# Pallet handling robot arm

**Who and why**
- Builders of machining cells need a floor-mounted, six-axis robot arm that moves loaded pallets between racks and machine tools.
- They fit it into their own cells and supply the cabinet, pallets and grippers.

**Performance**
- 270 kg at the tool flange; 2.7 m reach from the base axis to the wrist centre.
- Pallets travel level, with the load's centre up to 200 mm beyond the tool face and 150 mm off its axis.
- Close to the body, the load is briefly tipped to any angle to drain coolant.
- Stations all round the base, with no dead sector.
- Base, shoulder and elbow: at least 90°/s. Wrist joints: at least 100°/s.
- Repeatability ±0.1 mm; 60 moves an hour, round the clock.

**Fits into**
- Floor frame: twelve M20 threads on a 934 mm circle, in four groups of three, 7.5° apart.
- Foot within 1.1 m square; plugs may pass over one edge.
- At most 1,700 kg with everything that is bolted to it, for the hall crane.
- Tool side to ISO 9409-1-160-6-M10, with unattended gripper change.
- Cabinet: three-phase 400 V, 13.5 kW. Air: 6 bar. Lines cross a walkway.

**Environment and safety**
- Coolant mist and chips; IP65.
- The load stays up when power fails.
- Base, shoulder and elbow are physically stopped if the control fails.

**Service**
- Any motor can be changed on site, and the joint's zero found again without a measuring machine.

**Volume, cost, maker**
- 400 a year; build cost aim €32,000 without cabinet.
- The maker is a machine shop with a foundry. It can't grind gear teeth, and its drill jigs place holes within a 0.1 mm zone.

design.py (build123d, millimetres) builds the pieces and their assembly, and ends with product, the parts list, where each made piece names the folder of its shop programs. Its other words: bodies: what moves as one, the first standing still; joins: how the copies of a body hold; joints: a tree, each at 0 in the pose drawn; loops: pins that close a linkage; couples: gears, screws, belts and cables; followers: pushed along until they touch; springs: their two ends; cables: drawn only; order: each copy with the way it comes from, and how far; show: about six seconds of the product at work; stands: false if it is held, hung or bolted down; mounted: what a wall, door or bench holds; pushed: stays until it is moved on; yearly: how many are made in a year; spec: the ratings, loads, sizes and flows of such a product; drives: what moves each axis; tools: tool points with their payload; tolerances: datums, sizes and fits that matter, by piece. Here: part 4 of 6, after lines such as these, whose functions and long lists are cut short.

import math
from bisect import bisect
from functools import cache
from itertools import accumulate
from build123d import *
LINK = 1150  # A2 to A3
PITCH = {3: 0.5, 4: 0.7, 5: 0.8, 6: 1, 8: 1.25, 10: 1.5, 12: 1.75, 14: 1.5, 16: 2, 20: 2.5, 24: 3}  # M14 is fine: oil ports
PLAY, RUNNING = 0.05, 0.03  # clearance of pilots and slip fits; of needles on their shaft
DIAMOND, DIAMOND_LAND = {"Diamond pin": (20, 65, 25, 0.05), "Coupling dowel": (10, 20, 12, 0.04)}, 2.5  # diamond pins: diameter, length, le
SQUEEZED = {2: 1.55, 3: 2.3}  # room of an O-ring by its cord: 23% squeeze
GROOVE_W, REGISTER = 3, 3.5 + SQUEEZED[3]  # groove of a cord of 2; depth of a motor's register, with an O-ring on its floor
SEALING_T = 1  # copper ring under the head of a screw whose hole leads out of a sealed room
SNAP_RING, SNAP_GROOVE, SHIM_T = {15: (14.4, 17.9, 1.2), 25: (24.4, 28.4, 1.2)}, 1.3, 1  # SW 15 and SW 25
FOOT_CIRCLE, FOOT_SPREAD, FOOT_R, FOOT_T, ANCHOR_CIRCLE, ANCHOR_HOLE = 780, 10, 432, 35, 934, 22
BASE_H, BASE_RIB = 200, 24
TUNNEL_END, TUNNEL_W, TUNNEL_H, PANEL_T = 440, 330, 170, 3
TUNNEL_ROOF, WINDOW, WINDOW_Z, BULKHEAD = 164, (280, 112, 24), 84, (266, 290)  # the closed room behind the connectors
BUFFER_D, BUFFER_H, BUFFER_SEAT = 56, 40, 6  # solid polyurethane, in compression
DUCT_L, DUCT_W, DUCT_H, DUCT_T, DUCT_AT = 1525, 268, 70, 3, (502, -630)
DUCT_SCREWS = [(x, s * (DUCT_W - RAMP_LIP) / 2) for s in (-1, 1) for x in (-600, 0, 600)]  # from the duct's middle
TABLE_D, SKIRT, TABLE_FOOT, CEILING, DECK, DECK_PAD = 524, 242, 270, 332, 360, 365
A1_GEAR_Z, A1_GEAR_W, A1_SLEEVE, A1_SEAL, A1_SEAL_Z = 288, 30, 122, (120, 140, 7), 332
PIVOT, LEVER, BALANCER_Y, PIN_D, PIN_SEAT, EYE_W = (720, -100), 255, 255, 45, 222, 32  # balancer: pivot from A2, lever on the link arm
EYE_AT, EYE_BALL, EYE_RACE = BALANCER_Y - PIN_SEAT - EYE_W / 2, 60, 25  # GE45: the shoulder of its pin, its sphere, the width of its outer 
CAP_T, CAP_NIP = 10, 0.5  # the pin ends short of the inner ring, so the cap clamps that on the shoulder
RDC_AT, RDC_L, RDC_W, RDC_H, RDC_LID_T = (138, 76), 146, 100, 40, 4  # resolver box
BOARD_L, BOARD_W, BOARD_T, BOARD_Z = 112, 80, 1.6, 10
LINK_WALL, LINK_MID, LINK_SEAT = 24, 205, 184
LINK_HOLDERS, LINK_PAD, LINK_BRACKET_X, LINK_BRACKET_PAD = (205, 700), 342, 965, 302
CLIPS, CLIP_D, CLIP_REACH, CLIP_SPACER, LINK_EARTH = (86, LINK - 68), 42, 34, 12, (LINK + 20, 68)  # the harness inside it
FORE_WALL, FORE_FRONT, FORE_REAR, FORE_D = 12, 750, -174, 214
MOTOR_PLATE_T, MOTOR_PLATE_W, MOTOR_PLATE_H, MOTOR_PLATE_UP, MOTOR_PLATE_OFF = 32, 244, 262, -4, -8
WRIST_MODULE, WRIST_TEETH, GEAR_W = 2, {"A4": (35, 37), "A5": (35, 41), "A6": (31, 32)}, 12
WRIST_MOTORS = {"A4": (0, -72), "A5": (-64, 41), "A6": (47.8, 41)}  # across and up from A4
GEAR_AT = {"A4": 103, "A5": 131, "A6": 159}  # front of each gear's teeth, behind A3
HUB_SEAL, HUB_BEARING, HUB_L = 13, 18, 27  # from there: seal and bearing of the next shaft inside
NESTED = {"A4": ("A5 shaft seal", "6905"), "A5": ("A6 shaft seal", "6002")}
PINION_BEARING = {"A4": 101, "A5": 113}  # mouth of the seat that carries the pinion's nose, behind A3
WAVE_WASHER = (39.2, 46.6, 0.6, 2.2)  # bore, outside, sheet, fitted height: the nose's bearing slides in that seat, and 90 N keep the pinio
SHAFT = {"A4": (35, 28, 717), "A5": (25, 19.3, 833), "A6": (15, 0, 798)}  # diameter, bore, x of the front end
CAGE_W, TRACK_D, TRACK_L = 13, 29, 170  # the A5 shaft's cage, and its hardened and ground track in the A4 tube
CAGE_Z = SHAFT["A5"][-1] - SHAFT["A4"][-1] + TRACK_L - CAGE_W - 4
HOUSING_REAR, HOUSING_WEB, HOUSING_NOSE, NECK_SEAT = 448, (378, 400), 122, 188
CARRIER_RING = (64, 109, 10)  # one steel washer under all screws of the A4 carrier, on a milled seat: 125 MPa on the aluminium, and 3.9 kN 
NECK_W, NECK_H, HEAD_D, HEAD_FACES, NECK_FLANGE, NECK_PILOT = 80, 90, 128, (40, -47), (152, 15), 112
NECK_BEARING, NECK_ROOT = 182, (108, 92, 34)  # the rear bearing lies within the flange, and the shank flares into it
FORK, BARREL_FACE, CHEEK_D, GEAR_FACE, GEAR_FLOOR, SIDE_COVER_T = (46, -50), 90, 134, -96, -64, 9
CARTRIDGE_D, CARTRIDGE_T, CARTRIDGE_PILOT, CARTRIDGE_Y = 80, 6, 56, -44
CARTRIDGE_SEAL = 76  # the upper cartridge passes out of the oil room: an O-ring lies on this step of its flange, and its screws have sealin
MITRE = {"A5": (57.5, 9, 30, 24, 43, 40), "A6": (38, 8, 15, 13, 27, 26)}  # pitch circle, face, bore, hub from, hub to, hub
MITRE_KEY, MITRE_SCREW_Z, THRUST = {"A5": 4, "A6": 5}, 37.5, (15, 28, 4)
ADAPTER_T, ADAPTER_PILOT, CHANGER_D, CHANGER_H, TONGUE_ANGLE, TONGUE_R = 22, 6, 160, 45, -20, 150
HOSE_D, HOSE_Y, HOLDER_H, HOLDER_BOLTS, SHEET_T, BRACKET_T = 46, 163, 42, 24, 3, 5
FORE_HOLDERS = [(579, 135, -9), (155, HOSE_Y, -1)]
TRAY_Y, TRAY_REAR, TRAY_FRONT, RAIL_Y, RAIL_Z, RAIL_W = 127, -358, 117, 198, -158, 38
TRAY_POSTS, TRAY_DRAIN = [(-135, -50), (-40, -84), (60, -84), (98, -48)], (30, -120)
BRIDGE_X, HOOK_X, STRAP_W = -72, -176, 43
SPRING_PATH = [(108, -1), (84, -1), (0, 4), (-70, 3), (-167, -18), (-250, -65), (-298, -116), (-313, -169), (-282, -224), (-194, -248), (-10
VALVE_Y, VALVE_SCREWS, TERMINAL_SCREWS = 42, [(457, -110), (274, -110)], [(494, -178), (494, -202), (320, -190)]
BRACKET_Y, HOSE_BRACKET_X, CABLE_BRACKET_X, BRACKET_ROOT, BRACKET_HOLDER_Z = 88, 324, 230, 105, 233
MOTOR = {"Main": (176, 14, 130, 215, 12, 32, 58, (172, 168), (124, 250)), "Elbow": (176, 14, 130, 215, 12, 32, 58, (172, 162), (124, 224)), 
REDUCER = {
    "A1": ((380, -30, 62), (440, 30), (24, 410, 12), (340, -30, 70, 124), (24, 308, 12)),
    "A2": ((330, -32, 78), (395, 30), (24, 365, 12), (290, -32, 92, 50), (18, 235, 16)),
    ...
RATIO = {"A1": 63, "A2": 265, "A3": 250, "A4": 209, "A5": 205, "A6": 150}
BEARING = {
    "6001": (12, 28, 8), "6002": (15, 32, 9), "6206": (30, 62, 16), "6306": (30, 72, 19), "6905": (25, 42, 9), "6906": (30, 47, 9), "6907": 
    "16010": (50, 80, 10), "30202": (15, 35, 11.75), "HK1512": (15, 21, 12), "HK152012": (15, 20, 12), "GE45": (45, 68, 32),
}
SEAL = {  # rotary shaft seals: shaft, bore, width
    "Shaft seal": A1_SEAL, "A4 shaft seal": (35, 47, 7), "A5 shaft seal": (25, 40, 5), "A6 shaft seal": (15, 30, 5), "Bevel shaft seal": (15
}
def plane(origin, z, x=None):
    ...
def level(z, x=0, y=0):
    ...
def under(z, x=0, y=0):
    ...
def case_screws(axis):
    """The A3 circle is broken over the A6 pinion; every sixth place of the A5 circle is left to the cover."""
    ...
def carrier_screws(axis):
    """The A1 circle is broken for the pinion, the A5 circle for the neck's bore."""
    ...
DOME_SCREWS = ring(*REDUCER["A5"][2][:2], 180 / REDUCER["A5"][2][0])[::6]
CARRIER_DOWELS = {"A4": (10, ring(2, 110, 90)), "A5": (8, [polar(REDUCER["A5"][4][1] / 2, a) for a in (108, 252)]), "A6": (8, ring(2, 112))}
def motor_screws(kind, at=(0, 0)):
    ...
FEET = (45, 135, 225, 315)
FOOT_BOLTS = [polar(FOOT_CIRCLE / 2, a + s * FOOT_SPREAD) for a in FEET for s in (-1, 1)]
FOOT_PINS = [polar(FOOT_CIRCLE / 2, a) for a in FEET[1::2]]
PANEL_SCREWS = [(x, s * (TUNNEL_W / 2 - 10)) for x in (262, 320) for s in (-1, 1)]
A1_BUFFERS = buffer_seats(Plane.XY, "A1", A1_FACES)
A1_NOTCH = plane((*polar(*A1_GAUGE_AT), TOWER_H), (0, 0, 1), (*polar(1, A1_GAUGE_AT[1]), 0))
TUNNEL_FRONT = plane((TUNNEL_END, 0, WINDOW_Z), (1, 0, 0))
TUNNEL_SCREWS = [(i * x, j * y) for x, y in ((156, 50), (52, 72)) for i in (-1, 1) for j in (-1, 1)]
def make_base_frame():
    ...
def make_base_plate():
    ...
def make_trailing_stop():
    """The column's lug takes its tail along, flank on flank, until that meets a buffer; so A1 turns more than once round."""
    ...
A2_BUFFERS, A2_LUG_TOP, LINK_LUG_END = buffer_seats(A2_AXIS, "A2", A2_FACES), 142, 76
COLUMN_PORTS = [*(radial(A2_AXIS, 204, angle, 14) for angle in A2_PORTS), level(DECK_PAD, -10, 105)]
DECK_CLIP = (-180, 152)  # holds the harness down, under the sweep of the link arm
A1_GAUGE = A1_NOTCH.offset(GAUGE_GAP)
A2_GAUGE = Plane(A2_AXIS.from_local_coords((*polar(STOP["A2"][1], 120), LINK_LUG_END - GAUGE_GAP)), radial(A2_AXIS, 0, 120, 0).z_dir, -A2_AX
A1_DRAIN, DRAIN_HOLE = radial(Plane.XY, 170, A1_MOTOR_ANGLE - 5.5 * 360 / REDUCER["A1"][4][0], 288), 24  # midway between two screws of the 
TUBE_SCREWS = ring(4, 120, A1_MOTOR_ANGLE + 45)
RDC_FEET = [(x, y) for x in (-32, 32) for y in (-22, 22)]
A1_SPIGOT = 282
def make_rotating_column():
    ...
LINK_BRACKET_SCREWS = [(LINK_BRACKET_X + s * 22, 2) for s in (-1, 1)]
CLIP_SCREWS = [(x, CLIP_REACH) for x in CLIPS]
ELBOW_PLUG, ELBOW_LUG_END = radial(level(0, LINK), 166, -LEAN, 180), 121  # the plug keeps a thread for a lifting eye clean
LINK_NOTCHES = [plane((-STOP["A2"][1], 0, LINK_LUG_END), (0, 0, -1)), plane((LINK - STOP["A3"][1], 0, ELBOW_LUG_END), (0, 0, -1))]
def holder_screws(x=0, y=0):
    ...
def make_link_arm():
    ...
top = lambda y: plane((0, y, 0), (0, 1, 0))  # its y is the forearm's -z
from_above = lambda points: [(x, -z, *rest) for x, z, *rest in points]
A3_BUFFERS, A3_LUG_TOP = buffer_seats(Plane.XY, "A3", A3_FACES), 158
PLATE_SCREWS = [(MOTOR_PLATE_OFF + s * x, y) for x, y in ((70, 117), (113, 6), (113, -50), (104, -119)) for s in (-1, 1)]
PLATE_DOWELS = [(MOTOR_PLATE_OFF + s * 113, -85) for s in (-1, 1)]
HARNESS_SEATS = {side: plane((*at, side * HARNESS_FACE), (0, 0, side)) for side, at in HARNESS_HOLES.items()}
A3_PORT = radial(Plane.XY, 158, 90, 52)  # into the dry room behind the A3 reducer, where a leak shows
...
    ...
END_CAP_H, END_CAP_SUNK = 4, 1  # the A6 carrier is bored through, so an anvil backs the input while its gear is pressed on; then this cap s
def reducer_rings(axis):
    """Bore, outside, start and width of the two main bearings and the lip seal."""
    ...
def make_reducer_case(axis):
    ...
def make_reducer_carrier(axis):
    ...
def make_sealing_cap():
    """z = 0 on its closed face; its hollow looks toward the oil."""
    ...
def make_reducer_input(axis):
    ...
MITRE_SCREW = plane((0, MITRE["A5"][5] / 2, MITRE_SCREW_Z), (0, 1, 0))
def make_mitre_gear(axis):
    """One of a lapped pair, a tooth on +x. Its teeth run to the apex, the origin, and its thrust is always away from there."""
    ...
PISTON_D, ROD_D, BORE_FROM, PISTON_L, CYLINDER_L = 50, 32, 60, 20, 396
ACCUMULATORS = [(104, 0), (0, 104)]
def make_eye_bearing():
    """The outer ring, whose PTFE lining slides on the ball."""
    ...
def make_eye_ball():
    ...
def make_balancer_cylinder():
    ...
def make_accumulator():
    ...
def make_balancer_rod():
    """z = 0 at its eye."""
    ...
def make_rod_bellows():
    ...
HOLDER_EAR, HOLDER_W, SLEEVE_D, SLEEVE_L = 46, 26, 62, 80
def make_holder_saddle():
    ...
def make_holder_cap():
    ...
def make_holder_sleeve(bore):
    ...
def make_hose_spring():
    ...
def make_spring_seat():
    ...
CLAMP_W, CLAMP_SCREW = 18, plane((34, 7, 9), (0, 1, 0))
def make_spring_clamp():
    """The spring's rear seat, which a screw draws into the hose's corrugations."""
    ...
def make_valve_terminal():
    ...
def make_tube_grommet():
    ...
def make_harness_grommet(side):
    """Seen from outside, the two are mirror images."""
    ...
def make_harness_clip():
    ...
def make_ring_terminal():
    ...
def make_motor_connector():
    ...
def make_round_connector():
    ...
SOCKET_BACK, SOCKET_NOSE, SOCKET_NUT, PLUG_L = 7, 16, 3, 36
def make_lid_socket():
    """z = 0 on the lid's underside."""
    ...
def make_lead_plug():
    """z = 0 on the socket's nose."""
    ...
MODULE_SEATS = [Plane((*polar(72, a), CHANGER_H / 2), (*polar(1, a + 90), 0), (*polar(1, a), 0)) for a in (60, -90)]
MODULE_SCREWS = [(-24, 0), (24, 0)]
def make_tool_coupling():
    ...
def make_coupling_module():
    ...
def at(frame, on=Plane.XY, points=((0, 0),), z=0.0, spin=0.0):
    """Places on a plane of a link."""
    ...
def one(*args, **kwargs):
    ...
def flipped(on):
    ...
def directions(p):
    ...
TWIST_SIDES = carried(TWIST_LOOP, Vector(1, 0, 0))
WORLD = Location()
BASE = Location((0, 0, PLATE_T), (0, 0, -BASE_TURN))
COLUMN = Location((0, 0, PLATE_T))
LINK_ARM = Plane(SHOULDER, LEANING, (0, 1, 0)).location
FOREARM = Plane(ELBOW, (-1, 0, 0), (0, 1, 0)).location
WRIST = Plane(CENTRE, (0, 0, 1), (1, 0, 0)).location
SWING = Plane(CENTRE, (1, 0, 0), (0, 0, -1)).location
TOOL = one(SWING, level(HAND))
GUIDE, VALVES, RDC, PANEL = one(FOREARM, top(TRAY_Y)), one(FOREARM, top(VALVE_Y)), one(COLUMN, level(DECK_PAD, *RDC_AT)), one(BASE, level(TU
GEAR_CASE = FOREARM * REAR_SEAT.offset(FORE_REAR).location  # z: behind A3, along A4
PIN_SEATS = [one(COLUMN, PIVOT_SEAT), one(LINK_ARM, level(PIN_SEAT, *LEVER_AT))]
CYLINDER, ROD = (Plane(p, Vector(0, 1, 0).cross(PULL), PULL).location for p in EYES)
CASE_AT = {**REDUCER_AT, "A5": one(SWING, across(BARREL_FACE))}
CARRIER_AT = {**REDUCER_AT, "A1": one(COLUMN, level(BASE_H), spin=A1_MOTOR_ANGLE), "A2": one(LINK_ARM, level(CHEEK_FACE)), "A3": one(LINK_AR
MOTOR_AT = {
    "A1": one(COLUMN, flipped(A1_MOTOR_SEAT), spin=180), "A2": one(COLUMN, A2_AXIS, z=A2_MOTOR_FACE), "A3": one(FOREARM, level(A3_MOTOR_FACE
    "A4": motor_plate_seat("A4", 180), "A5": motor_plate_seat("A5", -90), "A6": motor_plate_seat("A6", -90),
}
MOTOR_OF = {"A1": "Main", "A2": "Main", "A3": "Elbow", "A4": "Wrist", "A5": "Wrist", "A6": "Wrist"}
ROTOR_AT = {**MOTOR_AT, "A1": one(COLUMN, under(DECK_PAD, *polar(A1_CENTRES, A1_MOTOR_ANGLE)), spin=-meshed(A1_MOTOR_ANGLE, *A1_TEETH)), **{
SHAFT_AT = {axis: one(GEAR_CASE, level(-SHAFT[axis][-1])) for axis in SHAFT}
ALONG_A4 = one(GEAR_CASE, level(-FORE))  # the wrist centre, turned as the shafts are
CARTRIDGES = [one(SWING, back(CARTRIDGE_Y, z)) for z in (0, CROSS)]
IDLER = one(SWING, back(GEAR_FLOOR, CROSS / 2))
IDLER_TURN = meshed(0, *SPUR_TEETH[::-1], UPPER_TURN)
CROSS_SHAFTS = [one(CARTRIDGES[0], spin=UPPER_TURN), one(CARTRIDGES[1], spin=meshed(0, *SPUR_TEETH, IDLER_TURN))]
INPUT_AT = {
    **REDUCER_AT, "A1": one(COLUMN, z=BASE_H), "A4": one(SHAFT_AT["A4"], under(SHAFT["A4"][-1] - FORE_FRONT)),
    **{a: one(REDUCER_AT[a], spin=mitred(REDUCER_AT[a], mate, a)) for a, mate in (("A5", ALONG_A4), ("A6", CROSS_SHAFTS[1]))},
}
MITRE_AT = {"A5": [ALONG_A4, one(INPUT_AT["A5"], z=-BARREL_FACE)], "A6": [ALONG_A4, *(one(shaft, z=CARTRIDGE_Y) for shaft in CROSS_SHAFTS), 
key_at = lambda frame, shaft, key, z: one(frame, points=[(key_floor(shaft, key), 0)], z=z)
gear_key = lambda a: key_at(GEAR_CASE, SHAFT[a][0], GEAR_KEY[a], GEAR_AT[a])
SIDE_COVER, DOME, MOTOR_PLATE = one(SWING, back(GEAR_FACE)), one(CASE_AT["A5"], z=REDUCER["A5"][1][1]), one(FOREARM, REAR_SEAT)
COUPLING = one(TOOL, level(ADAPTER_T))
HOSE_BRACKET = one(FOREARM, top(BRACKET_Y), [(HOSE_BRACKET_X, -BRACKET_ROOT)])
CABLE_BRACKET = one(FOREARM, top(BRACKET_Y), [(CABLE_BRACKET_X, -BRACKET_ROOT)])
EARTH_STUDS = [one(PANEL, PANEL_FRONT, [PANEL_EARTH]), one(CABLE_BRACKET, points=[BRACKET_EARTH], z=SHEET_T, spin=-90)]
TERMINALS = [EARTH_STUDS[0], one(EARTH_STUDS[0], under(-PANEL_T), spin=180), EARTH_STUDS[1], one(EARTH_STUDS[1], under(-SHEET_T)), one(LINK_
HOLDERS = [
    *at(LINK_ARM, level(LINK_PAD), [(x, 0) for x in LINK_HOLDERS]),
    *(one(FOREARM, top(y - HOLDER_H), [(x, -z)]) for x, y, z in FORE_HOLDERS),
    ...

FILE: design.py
BUFFERS = [one(frame, on) for frame, pair in ((BASE, A1_BUFFERS), (COLUMN, A2_BUFFERS), (FOREARM, A3_BUFFERS)) for on in pair]
GAUGES = [one(COLUMN, A1_GAUGE), one(COLUMN, A2_GAUGE), one(FOREARM, A3_GAUGE), one(FOREARM, A4_GAUGE), one(SWING, A5_GAUGE), one(SWING, A6_GAUGE)]
NOTCHES = [one(BASE, A1_NOTCH), *(one(LINK_ARM, on) for on in LINK_NOTCHES), one(WRIST, A4_NOTCH), one(WRIST, A5_NOTCH), one(TOOL, A6_NOTCH)]
CLIPS_AT = [*at(LINK_ARM, level(LINK_SEAT), CLIP_SCREWS), one(COLUMN, level(DECK_PAD, *DECK_CLIP))]
CAGE = one(SHAFT_AT["A5"], z=CAGE_Z)
WRIST_LOOP = [(728, 85, 110), (805, -25, 196), (838, -92, 190), (880, -190, 150), (915, -315, 90)]  # of the tool hose, in the forearm's axes
LOOP_WAYS = directions([Vector(FORE_HOLDERS[0]) + (SLEEVE_L / 2 + 4, 0, 0), *map(Vector, WRIST_LOOP)])[1:]
PROTECTORS = [one(FOREARM, Plane(WRIST_LOOP[k], z_dir=LOOP_WAYS[k])) for k in (0, 2)]
SPRING_ENDS = [one(FOREARM, plane((x + 3, HOSE_Y, z), (1, 0, 0))) for x, z in (SPRING_PATH[0], SPRING_PATH[-1])]
WALL_JOINTS, FOOT_JOINTS, STRAP_JOINTS = at(GUIDE, TRAY_WALL, WALL_SCREWS), at(GUIDE, level(2 * SHEET_T), rail_pair(RAIL_FOOT + 26)), at(GUIDE, level(RAIL_UP + 2 * SHEET_T), strap_pair(BRIDGE_X) + strap_pair(HOOK_X))
GUIDE_JOINTS = FOOT_JOINTS + WALL_JOINTS + STRAP_JOINTS
DUCT_MIDDLE = one(WORLD, points=[(DUCT_AT[0] + DUCT_L / 2, DUCT_AT[1])])
DUCT_JOINTS = at(DUCT_MIDDLE, points=DUCT_SCREWS, z=DUCT_H + DUCT_T)
behind = lambda places, depth: [one(p, under(-depth)) for p in places]  # where the nuts go
SET_SCREWS = {a: one(ROTOR_AT[a], plane((0, PINION[a][2] / 2 + (10 if a == "A1" else 8), z), (0, 1, 0))) for a, (_, z) in SET_SCREW.items()}
PLUG_SCREWS = at(PANEL, PANEL_FRONT, MOTOR_PLUG_SCREWS, 5)
BEARING_AT = {
    "6907": at(GEAR_CASE, z=GEAR_AT["A4"] - 12), "6905": at(GEAR_CASE, z=GEAR_AT["A4"] + HUB_BEARING), "6002": at(GEAR_CASE, z=GEAR_AT["A5"] + HUB_BEARING) + at(GEAR_CASE, z=-FORE_REAR),
    "6906": [one(GEAR_CASE, points=[WRIST_MOTORS[a]], z=z - BEARING["6906"][2]) for a, z in PINION_BEARING.items()],
    "6206": at(WRIST, z=44), "6306": at(WRIST, z=NECK_BEARING), "16010": at(WRIST, back(HEAD_FACES[1]), z=-FORK_DEPTH), "6001": at(IDLER, z=6) + at(IDLER, z=16), "30202": [one(c, z=z) for c in CARTRIDGES for z in CONES],
}
SEAL_AT = {
    "Shaft seal": at(COLUMN, z=A1_SEAL_Z), "A4 shaft seal": at(GEAR_CASE, under(GEAR_AT["A4"] - 14)), **{seal: at(GEAR_CASE, under(GEAR_AT[a] + HUB_BEARING)) for a, (seal, _) in NESTED.items()},
    "Bevel shaft seal": at(ALONG_A4, z=NEEDLE_RING + 4), "Neck seal": at(WRIST, z=NECK_CIRCLIP + 4), "Fork seal": at(WRIST, back(HEAD_FACES[1]), z=-SEAL["Fork seal"][2]),
}
# Round O-rings: bore, cord and places. Those with a cord of 3 lie in the corner of a register, under the end of its spigot.
corner = lambda d, *places: (d - 6, 3, [one(p, z=SQUEEZED[3] / 2) for p in places])
O_RINGS = {
    "A1 O-ring": corner(A1_SPIGOT, one(COLUMN, z=TABLE_FOOT + 6)), **{f"{a} O-ring": corner(REDUCER[a][0][0], one(CASE_AT[a], under(REDUCER[a][0][1]))) for a in ("A2", "A6")},
    **{f"{kind} O-ring": corner(MOTOR[kind][2], *(one(MOTOR_AT[a], z=REGISTER - SQUEEZED[3]) for a in MOTOR_OF if MOTOR_OF[a] == kind)) for kind in ("Main", "Wrist")},
    "Neck O-ring": (NECK_SEAL - 2, 2, at(WRIST, across(HEAD_FACES[0]), z=-SQUEEZED[2] / 2)), "Dome O-ring": (DOME_SEAL - 4, 2, at(DOME, z=SQUEEZED[2] / 2)),
    "Cartridge O-ring": (CARTRIDGE_SEAL, 2, at(CARTRIDGES[0], z=20 - CARTRIDGE_T + SQUEEZED[2] / 2)),
}

AT = {
    "Base plate": [WORLD], "Floor duct": at(WORLD, points=[DUCT_AT]), "Floor ramp": [one(DUCT_MIDDLE, spin=s) for s in (0, 180)], "Duct screw": DUCT_JOINTS, "Duct nut": behind(DUCT_JOINTS, 2 * DUCT_T), "Base frame": [BASE],
    **{name: at(BASE, points=[p], z=-DIAMOND["Diamond pin"][2], spin=FEET[1]) for name, p in zip(("Diamond pin", "Locating pin"), FOOT_PINS)},
    "Foot washer": at(BASE, points=FOOT_BOLTS, z=FOOT_T), "Foot bolt": at(BASE, points=FOOT_BOLTS, z=FOOT_T + 6),
    "Connector panel": [PANEL], "Base apron": at(PANEL, z=PANEL_T), "Panel bolt": at(PANEL, points=PANEL_SCREWS, z=PANEL_T + SHEET_T), "Motor connector": at(PANEL, PANEL_FRONT, [MOTOR_PLUG_AT]), "Connector screw": PLUG_SCREWS, "Connector nut": behind(PLUG_SCREWS, 5 + PANEL_T),
    "Round connector": at(PANEL, PANEL_FRONT, ROUND_PLUGS), "Lock nut": behind(at(PANEL, PANEL_FRONT, ROUND_PLUGS), PANEL_T),
    "Trailing stop": at(BASE, level(BASE_H)), "Buffer": BUFFERS, "Buffer screw": [one(p, z=BUFFER_SEAT) for p in BUFFERS],
    "Panel O-ring": at(BASE, TUNNEL_FRONT, z=-SQUEEZED[2] / 2), "Panel screw": at(BASE, TUNNEL_FRONT, TUNNEL_SCREWS, PANEL_T),

    "Rotating column": [COLUMN], "Cable tube": at(COLUMN, z=DECK_PAD), "Tube washer": at(COLUMN, points=TUBE_SCREWS, z=DECK_PAD + 8), "Tube screw": at(COLUMN, points=TUBE_SCREWS, z=DECK_PAD + 9.6), "A1 gear": at(COLUMN, z=A1_GEAR_Z), **SEAL_AT,
    "Resolver box": [RDC], "Sealing ring": at(RDC, points=RDC_FEET, z=RDC_FLOOR) + at(CARTRIDGES[0], points=CARTRIDGE_SCREWS, z=20), "Box screw": at(RDC, points=RDC_FEET, z=RDC_FLOOR + SEALING_T), "Resolver board": at(RDC, z=RDC_FLOOR + BOARD_Z), "Board screw": at(RDC, points=BOARD_SCREWS, z=RDC_FLOOR + BOARD_Z + BOARD_T),
    "Resolver lid": at(RDC, z=RDC_H), "Lid screw": at(RDC, points=LID_SCREWS, z=RDC_H + RDC_LID_T),
    **{name: at(RDC, points=LID_SOCKETS[:-1], z=RDC_H + z) for name, z in (("Lid socket", 0), ("Lead plug", SOCKET_NOSE))}, "Socket nut": at(RDC, points=LID_SOCKETS, z=RDC_H + RDC_LID_T),
    **{name: at(RDC, points=LID_SOCKETS[-1:], z=RDC_H + z) for name, z in (("Supply socket", 0), ("Supply plug", SOCKET_NOSE))},
    "Balancer pin": PIN_SEATS, **{name: [one(p, z=EYE_AT + z) for p in PIN_SEATS] for name, z in (("Eye bearing", EYE_W / 2), ("Eye ball", EYE_W / 2), ("Pin cap", EYE_W), ("Pin screw", EYE_W + CAP_T))},
    "Balancer cylinder": [CYLINDER], "Accumulator": at(CYLINDER, points=ACCUMULATORS, z=CYLINDER_L - 46), "Balancer rod": [ROD], "Rod bellows": [ROD],
    "Link arm": [LINK_ARM], "Harness bracket": at(LINK_ARM, level(LINK_BRACKET_PAD, LINK_BRACKET_X)), "Forearm": [FOREARM],
    "Motor plate": [MOTOR_PLATE], "Plate screw": at(MOTOR_PLATE, points=PLATE_SCREWS, z=MOTOR_PLATE_T - 9), "Plate dowel": at(MOTOR_PLATE, points=PLATE_DOWELS, z=-12),
    "Wrist housing": [WRIST], "Wrist neck": [WRIST], "Neck screw": at(WRIST, flipped(level(NECK_SEAT - NECK_FLANGE[1])), NECK_SCREWS),
    "Neck dowel": at(WRIST, points=NECK_DOWELS, z=NECK_SEAT - 12), "A4 dowel": at(CARRIER_AT["A4"], points=CARRIER_DOWELS["A4"][1], z=REDUCER["A4"][3][2] - 12), "A5 dowel": at(WRIST, across(HEAD_FACES[0]), CARRIER_DOWELS["A5"][1], -11),
    "A5 bevel shaft": [ALONG_A4], "A6 bevel shaft": [ALONG_A4], "Needle bearing": [one(WRIST, z=z) for z in NEEDLES], "Thrust bearing": at(WRIST, z=MITRE["A6"][4]), "Bore circlip": at(WRIST, z=NECK_CIRCLIP),
    "Shaft circlip": [one(WRIST, z=NECK_CIRCLIP), one(MITRE_AT["A5"][1], under(MITRE["A5"][3]), spin=180)], "A5 mitre gear": MITRE_AT["A5"], "A6 mitre gear": MITRE_AT["A6"], "Mitre set screw": at(ALONG_A4, MITRE_SCREW),
    "A5 shim": [one(p, z=MITRE["A5"][4]) for p in MITRE_AT["A5"]], "A6 shim": [one(p, z=MITRE["A6"][4]) for p in MITRE_AT["A6"][1:]] + [one(p, z=20) for p in CROSS_SHAFTS], "Plate shim": at(GEAR_CASE, z=BEARING["6002"][2] - FORE_REAR),
    "Snap ring": [one(p, under(MITRE["A6"][3]), spin=180) for p in MITRE_AT["A6"]] + [one(p, z=CROSS_GEAR_Z + GEAR_W, spin=180) for p in CROSS_SHAFTS] + at(ALONG_A4, z=NEEDLE_RING),
    "A5 needle cage": [CAGE], "Cage ring": at(CAGE, under(-0.1)) + at(CAGE, z=CAGE_W + 0.1), "A6 needle cage": at(SHAFT_AT["A5"], z=STEADY_Z), "Wave washer": [one(p, z=-WAVE_WASHER[3]) for p in BEARING_AT["6906"]],
    "Key 3": [gear_key("A5"), gear_key("A4")], "Key 4": [key_at(p, MITRE["A5"][2], 4, NOSE) for p in MITRE_AT["A5"]],
    "Key 5": [*(key_at(p, CROSS_D, 5, MITRE["A6"][3]) for p in MITRE_AT["A6"]), *(key_at(p, CROSS_D, 5, CROSS_GEAR_Z) for p in CROSS_SHAFTS), gear_key("A6")],
    "Bearing cartridge": CARTRIDGES, "Cartridge screw": [p for c, lift in zip(CARTRIDGES, (SEALING_T, 0)) for p in at(c, points=CARTRIDGE_SCREWS, z=20 + lift)], "Cross shaft": CROSS_SHAFTS, "Cross gear": [one(p, z=CROSS_GEAR_Z) for p in CROSS_SHAFTS],
    "Idler pin": [IDLER], "Idler gear": at(IDLER, z=7, spin=IDLER_TURN), "Idler circlip": at(IDLER, z=24),
    "Swing frame": [SWING], "Side cover": [SIDE_COVER], "Cover screw": at(SIDE_COVER, points=SIDE_SCREWS, z=SIDE_COVER_T - 5), "A5 cover": [DOME], "Dome screw": at(DOME, points=DOME_SCREWS, z=DOME_SEAT),
    "A6 dowel": at(CARRIER_AT["A6"], points=CARRIER_DOWELS["A6"][1], z=REDUCER["A6"][3][2] - 13), "Coupling dowel": at(COUPLING, points=CHANGER_DOWELS[:1], z=-DIAMOND["Coupling dowel"][2], spin=CHANGER_CLOCK),
    "Tool flange": [TOOL], "Flange dowel": at(TOOL, points=FLANGE_DOWEL, z=-12), "Tool adapter": [TOOL], "Adapter screw": at(TOOL, points=FLANGE_SCREWS, z=ADAPTER_T - 11),
    "Tool coupling": [COUPLING], "Coupling screw": at(COUPLING, points=CHANGER_SCREWS, z=CHANGER_H - 14), "Air module": at(COUPLING, MODULE_SEATS[0]), "Signal module": at(COUPLING, MODULE_SEATS[1]),
    "Module screw": [p for on in MODULE_SEATS for p in at(COUPLING, on, MODULE_SCREWS, 20)],
    "Guide tray": [GUIDE], "Guide rail": [GUIDE], "Guide bridge": at(GUIDE, points=[(BRIDGE_X, -RAIL_Z)], z=RAIL_UP + SHEET_T, spin=180), "Guide hook": at(GUIDE, points=[(HOOK_X, -RAIL_Z)], z=RAIL_UP + SHEET_T),
    "Guide screw": GUIDE_JOINTS, "Guide nut": behind(GUIDE_JOINTS, 2 * SHEET_T),
    "Valve cover": [VALVES], "Valve terminal": [VALVES], "Terminal screw": at(VALVES, points=from_above(TERMINAL_SCREWS), z=SHEET_T),
    "Hose bracket": [HOSE_BRACKET], "Cable bracket": [CABLE_BRACKET],
    "Tube grommet": at(BASE, z=DECK_PAD + 8) + at(BASE, Plane((BULKHEAD[0], 0, WINDOW_Z), TWIST_SIDES[0], (-1, 0, 0))), "Inlet grommet": at(FOREARM, HARNESS_SEATS[1]), "Outlet grommet": at(FOREARM, HARNESS_SEATS[-1]),
    **{name: [one(p, z=z) for p in CLIPS_AT] for name, z in (("Clip spacer", 0), ("Harness clip", CLIP_SPACER), ("Clip screw", CLIP_SPACER + 2))},
    "Ring terminal": TERMINALS, "Earth bolt": [one(p, z=1) for p in EARTH_STUDS], "Earth nut": behind(EARTH_STUDS, SHEET_T + 1), "Earth screw": at(TERMINALS[-1], z=1),
    "Dress screw": at(LINK_ARM, level(LINK_BRACKET_PAD), LINK_BRACKET_SCREWS, SHEET_T) + [p for y, points in ((TRAY_Y, TRAY_POSTS), (VALVE_Y, VALVE_SCREWS)) for p in at(FOREARM, top(y), from_above(points), SHEET_T)]
    + at(FOREARM, top(BRACKET_Y), from_above(BRACKET_SCREWS[:2]), BRACKET_T) + at(FOREARM, top(BRACKET_Y), from_above(BRACKET_SCREWS[2:]), SHEET_T),
    "Holder saddle": HOLDERS, "Holder sleeve": HOLDERS[:4], "Clamp sleeve": HOLDERS[4:], "Holder cap": HOLDERS, "Saddle screw": [p for h in HOLDERS[:-1] for p in at(h, points=holder_screws(), z=3)], "Bracket bolt": at(HOLDERS[-1], points=holder_screws(), z=3),
    "Saddle nut": behind(at(HOLDERS[5], points=holder_screws()), SHEET_T) + behind(at(HOLDERS[-1], points=holder_screws()), BRACKET_T), "Holder screw": [p for h in HOLDERS for p in at(h, points=[(0, -HOLDER_EAR), (0, HOLDER_EAR)], z=HOLDER_H + 14)],
    "Hose spring": [FOREARM], "Spring seat": SPRING_ENDS[:1], "Spring clamp": SPRING_ENDS[1:], "Clamp screw": at(SPRING_ENDS[1], CLAMP_SCREW),
    "Gauge cartridge": GAUGES, "Gauge pin": GAUGES, "Gauge spring": [one(p, z=SPRING_FLOOR) for p in GAUGES], "Gauge clip": [one(p, z=z + 0.02) for p in GAUGES for z in PIN_CLIPS], "Gauge notch": NOTCHES,
    "Oil plug": [*(one(COLUMN, on) for on in COLUMN_PORTS), *at(MOTOR_PLATE, points=MOTOR_PLATE_PORTS, z=MOTOR_PLATE_T), *(one(WRIST, on) for on in (*HOUSING_PORTS, NECK_PORT)), one(DOME, z=DOME_H), one(SIDE_COVER, points=[SIDE_PORT], z=SIDE_COVER_T),
                 *(one(SWING, on) for on in CUP_PORTS), one(COLUMN, A1_DRAIN), one(LINK_ARM, ELBOW_PLUG), one(WRIST, HOUSING_PLUG), one(FOREARM, A3_PORT)],
    "Main motor screw": [p for a in ("A1", "A2") for p in at(MOTOR_AT[a], under(-MOTOR["Main"][1]), motor_screws("Main"))], "Elbow motor screw": at(MOTOR_AT["A3"], under(-MOTOR["Elbow"][1]), motor_screws("Elbow")),
    "Wrist motor screw": [p for a in WRIST_MOTORS for p in at(MOTOR_AT[a], under(-MOTOR["Wrist"][1]), motor_screws("Wrist"))],
    "A1 set screw": [SET_SCREWS["A1"]], "Wrist set screw": [SET_SCREWS["A6"]],
    "A1 carrier screw": at(CARRIER_AT["A1"], under(REDUCER["A1"][3][1]), carrier_screws("A1")), "A2 carrier screw": at(LINK_ARM, level(LINK_SEAT), carrier_screws("A2")), "A3 carrier screw": at(LINK_ARM, level(LINK_SEAT, LINK), carrier_screws("A3")),
    "Carrier washer": at(WRIST, under(HOUSING_WEB[0])), "A4 carrier screw": at(WRIST, under(HOUSING_WEB[0] - CARRIER_RING[2]), carrier_screws("A4")), "A5 carrier screw": at(CARRIER_AT["A5"], points=carrier_screws("A5"), z=REDUCER["A5"][3][2]), "A6 carrier screw": at(TOOL, points=carrier_screws("A6"), z=-18),
    **{f"{a} case screw": at(CASE_AT[a], points=case_screws(a), z=REDUCER[a][1][1]) for a in REDUCER},
    **{f"{a} reducer {part}": [where[a]] for a in REDUCER for part, where in (("case", CASE_AT), ("carrier", CARRIER_AT))},
    **{f"{a} reducer input": [where] for a, where in INPUT_AT.items()}, "Sealing cap": at(CARRIER_AT["A6"], z=REDUCER["A6"][3][2] - END_CAP_SUNK),
    **{f"{a} main bearing": [one(CASE_AT[a], z=z) for *_, z, _ in reducer_rings(a)[:2]] for a in REDUCER}, **{f"{a} lip seal": at(CASE_AT[a], z=reducer_rings(a)[2][2]) for a in REDUCER},
    **{f"{kind} motor {part}": [(ROTOR_AT if part == "rotor" else MOTOR_AT)[a] for a in MOTOR_OF if MOTOR_OF[a] == kind] for kind in MOTOR for part in ("case", "stator", "rotor", "brake", "resolver")},
    **{f"{a} pinion": [ROTOR_AT[a]] for a in PINION}, **{f"{a} gear": at(GEAR_CASE, z=GEAR_AT[a]) for a in GEAR_AT}, **{f"{a} drive shaft": [SHAFT_AT[a]] for a in SHAFT},
    **{name: places for name, (*_, places) in O_RINGS.items()}, "Plate O-ring": at(MOTOR_PLATE, under(SQUEEZED[2] / 2)), "Cover O-ring": at(SIDE_COVER, z=SQUEEZED[2] / 2), "Lid O-ring": at(RDC, z=RDC_H - SQUEEZED[2] / 2),
    **{f"Bearing {name} {part}": places for name, places in BEARING_AT.items() for part in ("inner", "outer")},
}


def main_bearing(axis, k=0):
    bore, d, _, wide = reducer_rings(axis)[k]
    return sleeve(bore, d, wide)


def lip_seal(axis):
    return main_bearing(axis, 2)


# Standard, thread, length and finish of each set of screws. Those of reducers, neck, adapter and coupling are class 12.9.
# All that go into tapped holes are set in thread locker; the cartridges' flanges, their screws and the oil plugs in anaerobic sealant.
ZINC, BLACKENED = "zinc steel", "blackened steel"
SCREWS = {
    "Foot bolt": ("ISO4017", 24, 70, ZINC), "Panel bolt": ("ISO4017", 8, 20, ZINC), "Connector screw": ("ISO4762", 4, 14, ZINC), "Buffer screw": ("ISO4762", 8, 20, ZINC),
    "Panel screw": ("ISO7380", 6, 14, ZINC), "Dome screw": ("ISO4762", 6, 16, ZINC), "Clamp screw": ("ISO4762", 5, 16, ZINC),
    "Tube screw": ("ISO4762", 6, 20, ZINC), "Box screw": ("ISO4762", 5, 12, ZINC), "Board screw": ("ISO4762", 3, 8, ZINC), "Lid screw": ("ISO4762", 4, 12, ZINC),
    "Pin screw": ("ISO4762", 12, 30, BLACKENED), "Plate screw": ("ISO4762", 8, 35, ZINC), "Neck screw": ("ISO4762", 10, 45, BLACKENED), "Cartridge screw": ("ISO4762", 5, 14, BLACKENED),
    "Cover screw": ("ISO4762", 5, 12, ZINC), "Adapter screw": ("ISO4762", 10, 25, BLACKENED), "Coupling screw": ("ISO4762", 10, 50, BLACKENED), "Module screw": ("ISO4762", 6, 30, ZINC),
    "Duct screw": ("ISO7380", 6, 14, ZINC), "Guide screw": ("ISO7380", 6, 14, ZINC), "Bracket bolt": ("ISO4762", 8, 20, ZINC), "Clip screw": ("ISO4762", 8, 25, ZINC), "Earth bolt": ("ISO4017", 8, 16, ZINC),
    "Earth screw": ("ISO4017", 8, 12, ZINC), "Mitre set screw": ("ISO4026", 4, 5, BLACKENED), "Terminal screw": ("ISO7380", 5, 12, BLACKENED), "Dress screw": ("ISO7380", 8, 16, ZINC),
    "Saddle screw": ("ISO4762", 8, 16, ZINC), "Holder screw": ("ISO4762", 6, 25, ZINC), "Main motor screw": ("ISO4762", 12, 30, BLACKENED), "Elbow motor screw": ("ISO4762", 12, 35, BLACKENED),
    "Wrist motor screw": ("ISO4762", 8, 22, BLACKENED), "A1 set screw": ("ISO4026", 8, 10, BLACKENED), "Wrist set screw": ("ISO4026", 5, 8, BLACKENED), "A1 carrier screw": ("ISO4762", 12, 120, BLACKENED),
    "A2 carrier screw": ("ISO4762", 16, 55, ZINC), "A3 carrier screw": ("ISO4762", 12, 45, ZINC), "A4 carrier screw": ("ISO4762", 10, 45, BLACKENED), "A5 carrier screw": ("ISO4762", 12, 110, BLACKENED),
    "A6 carrier screw": ("ISO4762", 10, 25, BLACKENED), "A1 case screw": ("ISO4762", 12, 50, BLACKENED), "A2 case screw": ("ISO4762", 12, 50, ZINC), "A3 case screw": ("ISO4762", 10, 35, ZINC),
    "A4 case screw": ("ISO4762", 8, 40, BLACKENED), "A5 case screw": ("ISO4762", 6, 30, ZINC), "A6 case screw": ("ISO4762", 8, 30, BLACKENED),
}
NUTS = {"Connector nut": 4, "Duct nut": 6, "Guide nut": 6, "Saddle nut": 8, "Earth nut": 8}
DOWELS = {"Locating pin": DIAMOND["Diamond pin"][:2], "Plate dowel": (8, 24), "Flange dowel": (10, 24), "Neck dowel": (10, 24), "A4 dowel": (10, 24), "A5 dowel": (8, 24), "A6 dowel": (8, 24)}


def screw(name):
    standard, d, length, _ = SCREWS[name]
    return {"ISO4762": cap_screw, "ISO4017": hex_bolt, "ISO7380": button_screw, "ISO4026": set_screw}[standard](d, length)


if __name__ == "__main__":
    assembly = Compound(children=[
        AT["Base plate"][0] * make_base_plate(),  # Base plate-1
        AT["Floor duct"][0] * make_floor_duct(),  # Floor duct-1
        *[where * make_floor_ramp() for where in AT["Floor ramp"]],  # Floor ramp
        *[where * screw("Duct screw") for where in AT["Duct screw"]],  # Duct screw
        *[where * nut(NUTS["Duct nut"]) for where in AT["Duct nut"]],  # Duct nut
        AT["Base frame"][0] * make_base_frame(),  # Base frame-1
        AT["Locating pin"][0] * sleeve(0, *DOWELS["Locating pin"]),  # Locating pin-1
        AT["Diamond pin"][0] * diamond_pin("Diamond pin"),  # Diamond pin-1
        *[where * sleeve(25, 56, 6) for where in AT["Foot washer"]],  # Foot washer
        *[where * screw("Foot bolt") for where in AT["Foot bolt"]],  # Foot bolt
        AT["Connector panel"][0] * make_connector_panel(),  # Connector panel-1
        AT["Base apron"][0] * make_base_apron(),  # Base apron-1
        *[where * screw("Panel bolt") for where in AT["Panel bolt"]],  # Panel bolt
        AT["Panel O-ring"][0] * laid_ring("Panel O-ring"),  # Panel O-ring-1
        *[where * screw("Panel screw") for where in AT["Panel screw"]],  # Panel screw
        AT["Motor connector"][0] * make_motor_connector(),  # Motor connector-1
        *[where * screw("Connector screw") for where in AT["Connector screw"]],  # Connector screw
        *[where * nut(NUTS["Connector nut"]) for where in AT["Connector nut"]],  # Connector nut
        *[where * make_round_connector() for where in AT["Round connector"]],  # Round connector
        *[where * nut(25) for where in AT["Lock nut"]],  # Lock nut
        AT["Trailing stop"][0] * make_trailing_stop(),  # Trailing stop-1
        *[where * make_buffer() for where in AT["Buffer"]],  # Buffer
        *[where * screw("Buffer screw") for where in AT["Buffer screw"]],  # Buffer screw
        AT["Rotating column"][0] * make_rotating_column(),  # Rotating column-1
        AT["Cable tube"][0] * make_cable_tube(),  # Cable tube-1
        *[where * sleeve(6.4, 12, 1.6) for where in AT["Tube washer"]],  # Tube washer
        *[where * screw("Tube screw") for where in AT["Tube screw"]],  # Tube screw
        AT["A1 gear"][0] * make_gear("A1"),  # A1 gear-1
        AT["Shaft seal"][0] * make_shaft_seal("Shaft seal"),  # Shaft seal-1
        AT["A4 shaft seal"][0] * make_shaft_seal("A4 shaft seal"),  # A4 shaft seal-1
        AT["A5 shaft seal"][0] * make_shaft_seal("A5 shaft seal"),  # A5 shaft seal-1
        AT["A6 shaft seal"][0] * make_shaft_seal("A6 shaft seal"),  # A6 shaft seal-1
        AT["Bevel shaft seal"][0] * make_shaft_seal("Bevel shaft seal"),  # Bevel shaft seal-1
        AT["Neck seal"][0] * make_shaft_seal("Neck seal"),  # Neck seal-1
        AT["Fork seal"][0] * make_shaft_seal("Fork seal"),  # Fork seal-1
        AT["Resolver box"][0] * make_resolver_box(),  # Resolver box-1
        *[where * sleeve(5.2, 9, SEALING_T) for where in AT["Sealing ring"]],  # Sealing ring
        *[where * screw("Box screw") for where in AT["Box screw"]],  # Box screw
        AT["Resolver board"][0] * make_resolver_board(),  # Resolver board-1
        *[where * screw("Board screw") for where in AT["Board screw"]],  # Board screw
        AT["Resolver lid"][0] * make_resolver_lid(),  # Resolver lid-1
        *[where * screw("Lid screw") for where in AT["Lid screw"]],  # Lid screw
        *[where * make_lid_socket() for where in AT["Lid socket"]],  # Lid socket
        *[where * nut(12) for where in AT["Socket nut"]],  # Socket nut
        *[where * make_lead_plug() for where in AT["Lead plug"]],  # Lead plug
        AT["Supply socket"][0] * make_lid_socket(),  # Supply socket-1
        AT["Supply plug"][0] * make_lead_plug(),  # Supply plug-1
        *[where * make_balancer_pin() for where in AT["Balancer pin"]],  # Balancer pin
        *[where * make_turned("Pin cap") for where in AT["Pin cap"]],  # Pin cap
        *[where * screw("Pin screw") for where in AT["Pin screw"]],  # Pin screw
        *[where * make_eye_bearing() for where in AT["Eye bearing"]],  # Eye bearing
        *[where * make_eye_ball() for where in AT["Eye ball"]],  # Eye ball
        AT["Balancer cylinder"][0] * make_balancer_cylinder(),  # Balancer cylinder-1
        *[where * make_accumulator() for where in AT["Accumulator"]],  # Accumulator

        AT["Balancer rod"][0] * make_balancer_rod(),  # Balancer rod-1
        AT["Rod bellows"][0] * make_rod_bellows(),  # Rod bellows-1
        AT["Link arm"][0] * make_link_arm(),  # Link arm-1
        AT["Harness bracket"][0] * make_harness_bracket(),  # Harness bracket-1
        AT["Forearm"][0] * make_forearm(),  # Forearm-1
        AT["Motor plate"][0] * make_motor_plate(),  # Motor plate-1
        *[where * screw("Plate screw") for where in AT["Plate screw"]],  # Plate screw
        *[where * sleeve(0, *DOWELS["Plate dowel"]) for where in AT["Plate dowel"]],  # Plate dowel
        AT["Wrist housing"][0] * make_wrist_housing(),  # Wrist housing-1
        AT["Wrist neck"][0] * make_wrist_neck(),  # Wrist neck-1
        *[where * screw("Neck screw") for where in AT["Neck screw"]],  # Neck screw
        *[where * sleeve(0, *DOWELS["Neck dowel"]) for where in AT["Neck dowel"]],  # Neck dowel
        *[where * sleeve(0, *DOWELS["A4 dowel"]) for where in AT["A4 dowel"]],  # A4 dowel
        *[where * sleeve(0, *DOWELS["A5 dowel"]) for where in AT["A5 dowel"]],  # A5 dowel
        *[where * sleeve(0, *DOWELS["A6 dowel"]) for where in AT["A6 dowel"]],  # A6 dowel
        AT["Coupling dowel"][0] * diamond_pin("Coupling dowel"),  # Coupling dowel-1
        AT["A5 bevel shaft"][0] * make_bevel_shaft("A5"),  # A5 bevel shaft-1
        AT["A6 bevel shaft"][0] * make_bevel_shaft("A6"),  # A6 bevel shaft-1
        *[where * sleeve(*BEARING["HK1512"]) for where in AT["Needle bearing"]],  # Needle bearing
        AT["Thrust bearing"][0] * sleeve(THRUST[0] + PLAY, *THRUST[1:]),  # Thrust bearing-1
        AT["Bore circlip"][0] * circlip(66, 75, 2.5),  # Bore circlip-1
        *[where * circlip(28.6, 35, 1.5) for where in AT["Shaft circlip"]],  # Shaft circlip
        *[where * make_mitre_gear("A5") for where in AT["A5 mitre gear"]],  # A5 mitre gear
        *[where * make_mitre_gear("A6") for where in AT["A6 mitre gear"]],  # A6 mitre gear
        AT["Mitre set screw"][0] * screw("Mitre set screw"),  # Mitre set screw-1
        *[where * sleeve(30.1, 38, SHIM_T) for where in AT["A5 shim"]],  # A5 shim
        *[where * sleeve(15.1, 21, SHIM_T) for where in AT["A6 shim"]],  # A6 shim
        AT["Plate shim"][0] * sleeve(26, 31.8, SHIM_T),  # Plate shim-1
        *[where * circlip(*SNAP_RING[15]) for where in AT["Snap ring"]],  # Snap ring
        *[where * circlip(*SNAP_RING[25]) for where in AT["Cage ring"]],  # Cage ring
        AT["A5 needle cage"][0] * sleeve(SHAFT["A5"][0] - RUNNING, TRACK_D - RUNNING, CAGE_W),  # A5 needle cage-1
        AT["A6 needle cage"][0] * sleeve(*BEARING["HK152012"]),  # A6 needle cage-1
        *[where * make_wave_washer() for where in AT["Wave washer"]],  # Wave washer
        *[where * parallel_key(3) for where in AT["Key 3"]],  # Key 3
        *[where * parallel_key(4) for where in AT["Key 4"]],  # Key 4
        *[where * parallel_key(5) for where in AT["Key 5"]],  # Key 5
        *[where * make_bearing_cartridge() for where in AT["Bearing cartridge"]],  # Bearing cartridge
        *[where * screw("Cartridge screw") for where in AT["Cartridge screw"]],  # Cartridge screw
        *[where * make_cross_shaft() for where in AT["Cross shaft"]],  # Cross shaft
        *[where * make_gear("cross") for where in AT["Cross gear"]],  # Cross gear
        AT["Idler pin"][0] * make_turned("Idler pin"),  # Idler pin-1
        AT["Idler gear"][0] * make_gear("idler"),  # Idler gear-1
        AT["Idler circlip"][0] * circlip(11.5, 16, 1),  # Idler circlip-1
        AT["Swing frame"][0] * make_swing_frame(),  # Swing frame-1
        AT["Side cover"][0] * make_side_cover(),  # Side cover-1
        *[where * screw("Cover screw") for where in AT["Cover screw"]],  # Cover screw
        AT["A5 cover"][0] * make_a5_cover(),  # A5 cover-1
        *[where * screw("Dome screw") for where in AT["Dome screw"]],  # Dome screw
        AT["Tool flange"][0] * make_tool_flange(),  # Tool flange-1
        AT["Flange dowel"][0] * sleeve(0, *DOWELS["Flange dowel"]),  # Flange dowel-1
        AT["Tool adapter"][0] * make_tool_adapter(),  # Tool adapter-1
        *[where * screw("Adapter screw") for where in AT["Adapter screw"]],  # Adapter screw
        AT["Tool coupling"][0] * make_tool_coupling(),  # Tool coupling-1
        *[where * screw("Coupling screw") for where in AT["Coupling screw"]],  # Coupling screw
        AT["Air module"][0] * make_coupling_module(),  # Air module-1
        AT["Signal module"][0] * make_coupling_module(),  # Signal module-1
        *[where * screw("Module screw") for where in AT["Module screw"]],  # Module screw
        AT["Guide tray"][0] * make_guide_tray(),  # Guide tray-1
        AT["Guide rail"][0] * make_guide_rail(),  # Guide rail-1
        AT["Guide bridge"][0] * make_strap(BRIDGE_REACH),  # Guide bridge-1
        AT["Guide hook"][0] * make_strap(HOOK_REACH),  # Guide hook-1
        *[where * screw("Guide screw") for where in AT["Guide screw"]],  # Guide screw
        *[where * nut(NUTS["Guide nut"]) for where in AT["Guide nut"]],  # Guide nut
        AT["Valve cover"][0] * make_valve_cover(),  # Valve cover-1
        AT["Valve terminal"][0] * make_valve_terminal(),  # Valve terminal-1
        *[where * screw("Terminal screw") for where in AT["Terminal screw"]],  # Terminal screw
        AT["Hose bracket"][0] * make_hose_bracket(),  # Hose bracket-1
        AT["Cable bracket"][0] * make_cable_bracket(),  # Cable bracket-1
        *[where * make_tube_grommet() for where in AT["Tube grommet"]],  # Tube grommet
        AT["Inlet grommet"][0] * make_harness_grommet(1),  # Inlet grommet-1
        AT["Outlet grommet"][0] * make_harness_grommet(-1),  # Outlet grommet-1
        *[where * sleeve(8.4, 16, CLIP_SPACER) for where in AT["Clip spacer"]],  # Clip spacer
        *[where * make_harness_clip() for where in AT["Harness clip"]],  # Harness clip
        *[where * screw("Clip screw") for where in AT["Clip screw"]],  # Clip screw
        *[where * make_ring_terminal() for where in AT["Ring terminal"]],  # Ring terminal
        *[where * screw("Earth bolt") for where in AT["Earth bolt"]],  # Earth bolt
        *[where * nut(NUTS["Earth nut"]) for where in AT["Earth nut"]],  # Earth nut
        AT["Earth screw"][0] * screw("Earth screw"),  # Earth screw-1
        *[where * screw("Dress screw") for where in AT["Dress screw"]],  # Dress screw
        *[where * make_holder_saddle() for where in AT["Holder saddle"]],  # Holder saddle
        *[where * make_holder_sleeve(HOSE_D + 2) for where in AT["Holder sleeve"]],  # Holder sleeve
        *[where * make_holder_sleeve(HOSE_D) for where in AT["Clamp sleeve"]],  # Clamp sleeve
        *[where * make_holder_cap() for where in AT["Holder cap"]],  # Holder cap
        *[where * screw("Saddle screw") for where in AT["Saddle screw"]],  # Saddle screw
        *[where * screw("Bracket bolt") for where in AT["Bracket bolt"]],  # Bracket bolt
        *[where * nut(NUTS["Saddle nut"]) for where in AT["Saddle nut"]],  # Saddle nut
        *[where * screw("Holder screw") for where in AT["Holder screw"]],  # Holder screw
        AT["Hose spring"][0] * make_hose_spring(),  # Hose spring-1
        AT["Spring seat"][0] * make_spring_seat(),  # Spring seat-1
        AT["Spring clamp"][0] * make_spring_clamp(),  # Spring clamp-1
        AT["Clamp screw"][0] * screw("Clamp screw"),  # Clamp screw-1
        *[where * make_turned("Gauge cartridge") for where in AT["Gauge cartridge"]],  # Gauge cartridge
        *[where * make_turned("Gauge pin") for where in AT["Gauge pin"]],  # Gauge pin
        *[where * make_gauge_spring() for where in AT["Gauge spring"]],  # Gauge spring
        *[where * e_clip() for where in AT["Gauge clip"]],  # Gauge clip
        *[where * make_gauge_notch() for where in AT["Gauge notch"]],  # Gauge notch
        *[where * make_oil_plug() for where in AT["Oil plug"]],  # Oil plug
        *[where * screw("Main motor screw") for where in AT["Main motor screw"]],  # Main motor screw
        *[where * screw("Elbow motor screw") for where in AT["Elbow motor screw"]],  # Elbow motor screw
        *[where * screw("Wrist motor screw") for where in AT["Wrist motor screw"]],  # Wrist motor screw
        AT["A1 set screw"][0] * screw("A1 set screw"),  # A1 set screw-1
        AT["Wrist set screw"][0] * screw("Wrist set screw"),  # Wrist set screw-1
        *[where * screw("A1 carrier screw") for where in AT["A1 carrier screw"]],  # A1 carrier screw
        *[where * screw("A2 carrier screw") for where in AT["A2 carrier screw"]],  # A2 carrier screw
        *[where * screw("A3 carrier screw") for where in AT["A3 carrier screw"]],  # A3 carrier screw
        AT["Carrier washer"][0] * make_carrier_washer(),  # Carrier washer-1
        *[where * screw("A4 carrier screw") for where in AT["A4 carrier screw"]],  # A4 carrier screw
        *[where * screw("A5 carrier screw") for where in AT["A5 carrier screw"]],  # A5 carrier screw
        *[where * screw("A6 carrier screw") for where in AT["A6 carrier screw"]],  # A6 carrier screw
        *[where * screw("A1 case screw") for where in AT["A1 case screw"]],  # A1 case screw
        *[where * screw("A2 case screw") for where in AT["A2 case screw"]],  # A2 case screw
        *[where * screw("A3 case screw") for where in AT["A3 case screw"]],  # A3 case screw
        *[where * screw("A4 case screw") for where in AT["A4 case screw"]],  # A4 case screw
        *[where * screw("A5 case screw") for where in AT["A5 case screw"]],  # A5 case screw
        *[where * screw("A6 case screw") for where in AT["A6 case screw"]],  # A6 case screw
        AT["A1 reducer case"][0] * make_reducer_case("A1"),  # A1 reducer case-1
        AT["A1 reducer carrier"][0] * make_reducer_carrier("A1"),  # A1 reducer carrier-1
        AT["A2 reducer case"][0] * make_reducer_case("A2"),  # A2 reducer case-1
        AT["A2 reducer carrier"][0] * make_reducer_carrier("A2"),  # A2 reducer carrier-1
        AT["A3 reducer case"][0] * make_reducer_case("A3"),  # A3 reducer case-1
        AT["A3 reducer carrier"][0] * make_reducer_carrier("A3"),  # A3 reducer carrier-1
        AT["A4 reducer case"][0] * make_reducer_case("A4"),  # A4 reducer case-1
        AT["A4 reducer carrier"][0] * make_reducer_carrier("A4"),  # A4 reducer carrier-1
        AT["A5 reducer case"][0] * make_reducer_case("A5"),  # A5 reducer case-1
        AT["A5 reducer carrier"][0] * make_reducer_carrier("A5"),  # A5 reducer carrier-1
        AT["A6 reducer case"][0] * make_reducer_case("A6"),  # A6 reducer case-1
        AT["A6 reducer carrier"][0] * make_reducer_carrier("A6"),  # A6 reducer carrier-1
        AT["A1 reducer input"][0] * make_reducer_input("A1"),  # A1 reducer input-1
        AT["A2 reducer input"][0] * make_reducer_input("A2"),  # A2 reducer input-1
        AT["A3 reducer input"][0] * make_reducer_input("A3"),  # A3 reducer input-1
        AT["A4 reducer input"][0] * make_reducer_input("A4"),  # A4 reducer input-1
        AT["A5 reducer input"][0] * make_reducer_input("A5"),  # A5 reducer input-1
        AT["A6 reducer input"][0] * make_reducer_input("A6"),  # A6 reducer input-1
        AT["Sealing cap"][0] * make_sealing_cap(),  # Sealing cap-1
        *[where * main_bearing("A1") for where in AT["A1 main bearing"]],  # A1 main bearing
        *[where * main_bearing("A2") for where in AT["A2 main bearing"]],  # A2 main bearing
        *[where * main_bearing("A3") for where in AT["A3 main bearing"]],  # A3 main bearing
        *[where * main_bearing("A4") for where in AT["A4 main bearing"]],  # A4 main bearing
        *[where * main_bearing("A5") for where in AT["A5 main bearing"]],  # A5 main bearing
        *[where * main_bearing("A6") for where in AT["A6 main bearing"]],  # A6 main bearing
        AT["A1 lip seal"][0] * lip_seal("A1"),  # A1 lip seal-1
        AT["A2 lip seal"][0] * lip_seal("A2"),  # A2 lip seal-1
        AT["A3 lip seal"][0] * lip_seal("A3"),  # A3 lip seal-1
        AT["A4 lip seal"][0] * lip_seal("A4"),  # A4 lip seal-1
        AT["A5 lip seal"][0] * lip_seal("A5"),  # A5 lip seal-1
        AT["A6 lip seal"][0] * lip_seal("A6"),  # A6 lip seal-1
        *[where * make_motor_case("Main") for where in AT["Main motor case"]],  # Main motor case
        *[where * make_motor_inside("Main", 0) for where in AT["Main motor stator"]],  # Main motor stator
        *[where * make_motor_rotor("Main") for where in AT["Main motor rotor"]],  # Main motor rotor
        *[where * make_motor_inside("Main", 1) for where in AT["Main motor brake"]],  # Main motor brake
        *[where * make_motor_inside("Main", 2) for where in AT["Main motor resolver"]],  # Main motor resolver
        AT["Elbow motor case"][0] * make_motor_case("Elbow"),  # Elbow motor case-1
        AT["Elbow motor stator"][0] * make_motor_inside("Elbow", 0),  # Elbow motor stator-1
        AT["Elbow motor rotor"][0] * make_motor_rotor("Elbow"),  # Elbow motor rotor-1
        AT["Elbow motor brake"][0] * make_motor_inside("Elbow", 1),  # Elbow motor brake-1
        AT["Elbow motor resolver"][0] * make_motor_inside("Elbow", 2),  # Elbow motor resolver-1
        *[where * make_motor_case("Wrist") for where in AT["Wrist motor case"]],  # Wrist motor case
        *[where * make_motor_inside("Wrist", 0) for where in AT["Wrist motor stator"]],  # Wrist motor stator
        *[where * make_motor_rotor("Wrist") for where in AT["Wrist motor rotor"]],  # Wrist motor rotor
        *[where * make_motor_inside("Wrist", 1) for where in AT["Wrist motor brake"]],  # Wrist motor brake
        *[where * make_motor_inside("Wrist", 2) for where in AT["Wrist motor resolver"]],  # Wrist motor resolver
        AT["A1 pinion"][0] * make_pinion("A1"),  # A1 pinion-1
        AT["A4 pinion"][0] * make_pinion("A4"),  # A4 pinion-1
        AT["A5 pinion"][0] * make_pinion("A5"),  # A5 pinion-1
        AT["A6 pinion"][0] * make_pinion("A6"),  # A6 pinion-1
        AT["A4 gear"][0] * make_gear("A4"),  # A4 gear-1
        AT["A5 gear"][0] * make_gear("A5"),  # A5 gear-1
        AT["A6 gear"][0] * make_gear("A6"),  # A6 gear-1
        AT["A4 drive shaft"][0] * make_drive_shaft("A4"),  # A4 drive shaft-1
        AT["A5 drive shaft"][0] * make_drive_shaft("A5"),  # A5 drive shaft-1
        AT["A6 drive shaft"][0] * make_drive_shaft("A6"),  # A6 drive shaft-1
        AT["A1 O-ring"][0] * o_ring(*O_RINGS["A1 O-ring"][:2]),  # A1 O-ring-1
        AT["A2 O-ring"][0] * o_ring(*O_RINGS["A2 O-ring"][:2]),  # A2 O-ring-1
        AT["A6 O-ring"][0] * o_ring(*O_RINGS["A6 O-ring"][:2]),  # A6 O-ring-1
        *[where * o_ring(*O_RINGS["Main O-ring"][:2]) for where in AT["Main O-ring"]],  # Main O-ring
        *[where * o_ring(*O_RINGS["Wrist O-ring"][:2]) for where in AT["Wrist O-ring"]],  # Wrist O-ring
        AT["Neck O-ring"][0] * o_ring(*O_RINGS["Neck O-ring"][:2]),  # Neck O-ring-1
        AT["Dome O-ring"][0] * o_ring(*O_RINGS["Dome O-ring"][:2]),  # Dome O-ring-1
        AT["Cartridge O-ring"][0] * o_ring(*O_RINGS["Cartridge O-ring"][:2]),  # Cartridge O-ring-1
        AT["Plate O-ring"][0] * laid_ring("Plate O-ring"),  # Plate O-ring-1
        AT["Cover O-ring"][0] * laid_ring("Cover O-ring"),  # Cover O-ring-1
        AT["Lid O-ring"][0] * laid_ring("Lid O-ring"),  # Lid O-ring-1
        AT["Bearing 6907 inner"][0] * race("6907", False),  # Bearing 6907 inner-1
        AT["Bearing 6907 outer"][0] * race("6907", True),  # Bearing 6907 outer-1
        AT["Bearing 6905 inner"][0] * race("6905", False),  # Bearing 6905 inner-1
        AT["Bearing 6905 outer"][0] * race("6905", True),  # Bearing 6905 outer-1
        *[where * race("6002", False) for where in AT["Bearing 6002 inner"]],  # Bearing 6002 inner
        *[where * race("6002", True) for where in AT["Bearing 6002 outer"]],  # Bearing 6002 outer
        *[where * pinion_race(False) for where in AT["Bearing 6906 inner"]],  # Bearing 6906 inner
        *[where * pinion_race(True) for where in AT["Bearing 6906 outer"]],  # Bearing 6906 outer
        AT["Bearing 16010 inner"][0] * race("16010", False),  # Bearing 16010 inner-1
        AT["Bearing 16010 outer"][0] * race("16010", True),  # Bearing 16010 outer-1
        *[where * race("30202", False) for where in AT["Bearing 30202 inner"]],  # Bearing 30202 inner
        *[where * race("30202", True) for where in AT["Bearing 30202 outer"]],  # Bearing 30202 outer
        AT["Bearing 6206 inner"][0] * race("6206", False),  # Bearing 6206 inner-1
        AT["Bearing 6206 outer"][0] * race("6206", True),  # Bearing 6206 outer-1
        AT["Bearing 6306 inner"][0] * race("6306", False),  # Bearing 6306 inner-1
        AT["Bearing 6306 outer"][0] * race("6306", True),  # Bearing 6306 outer-1
        *[where * race("6001", False) for where in AT["Bearing 6001 inner"]],  # Bearing 6001 inner
        *[where * race("6001", True) for where in AT["Bearing 6001 outer"]],  # Bearing 6001 outer
    ])

# ================================================================ the product
def c(name, *numbers):
    """The copies of a piece: all, or those with these numbers."""
    return [f"{name}-{n}" for n in numbers or range(1, len(AT[name]) + 1)]


def every(*names):
    return [copy for name in names for copy in c(name)]


def place(copy):
    name, _, number = copy.rpartition("-")
    return AT[name][int(number) - 1]


def xyz(v):
    return [round(u, 4) for u in v]


def axis_of(where, way=1):
    return xyz(Plane(where).z_dir * way)


def threads(d, on, points, depth, male=False, pitch=None):
    return [{"male": male, "d": d, "pitch": pitch or PITCH[d], "from": xyz(on.from_local_coords((x, y, 0))), "to": xyz(on.from_local_coords((x, y, -depth)))} for x, y in points]


def made(material, finish, *names):
    return {name: {"folder": name.lower().replace(" ", "_"), "material": material, "finish": finish} for name in names}


def bought(name, material, finish, grams, **more):
    return {"bought": name, "material": material, "finish": finish, "grams": grams, **more}


WHITE, BLACK, DARK = "#f2f1ea paint", "#1d1d1f paint", "#2a2e35 paint"
STEEL, BRIGHT, PLASTIC = "alloy steel 42CrMo4", "bright steel", "#26282c plastic"
MOTOR_NAME = {
    "Main": "AC servo motor 400 V 5.7 kW, 27 N m, 80 N m peak, 4500 rpm, with shaft seal, 24 V spring brake 40 N m, resolver and PT1000",
    "Elbow": "short AC servo motor 400 V 5.2 kW, 26 N m, 58 N m peak, 4500 rpm, with 24 V spring brake 32 N m, resolver and PT1000",
    "Wrist": "AC servo motor 400 V 2.5 kW, 8 N m, 19 N m peak, 4800 rpm, with shaft seal, 24 V spring brake 12 N m, resolver and PT1000",
}
MOTOR_GRAMS = {"Main": (6700, 16000, 9300, 3800, 300), "Elbow": (6100, 14900, 8500, 3100, 300), "Wrist": (2100, 3800, 2500, 800, 150)}
REDUCER_GRAMS = {"A1": (20200, 59000, 3900, 1800, 150), "A2": (20200, 61000, 1700, 1850, 130), "A3": (10100, 28800, 1150, 1100, 100), "A4": (4700, 8000, 950, 1250, 60), "A5": (5400, 6800, 750, 500, 60), "A6": (2400, 4900, 150, 200, 60)}
BOTH_RINGS_TIGHT = ("6001", "6002", "6206", "6905", "6907")  # their fits take up the normal clearance
MAIN_BEARINGS = {"A4": "two taper roller bearings 32922 for 4 kN m of tilt, 8 kN m peak,"}
reducer_name = lambda a: f"{'sealed ' * (a in ('A1', 'A3', 'A4'))}{'hollow ' * (a in ('A1', 'A4'))}cycloidal reducer size {REDUCER[a][1][0]}, {RATIO[a]}:1, with input gear, {MAIN_BEARINGS.get(a, 'angular-contact main bearings')} and FKM lip seal"
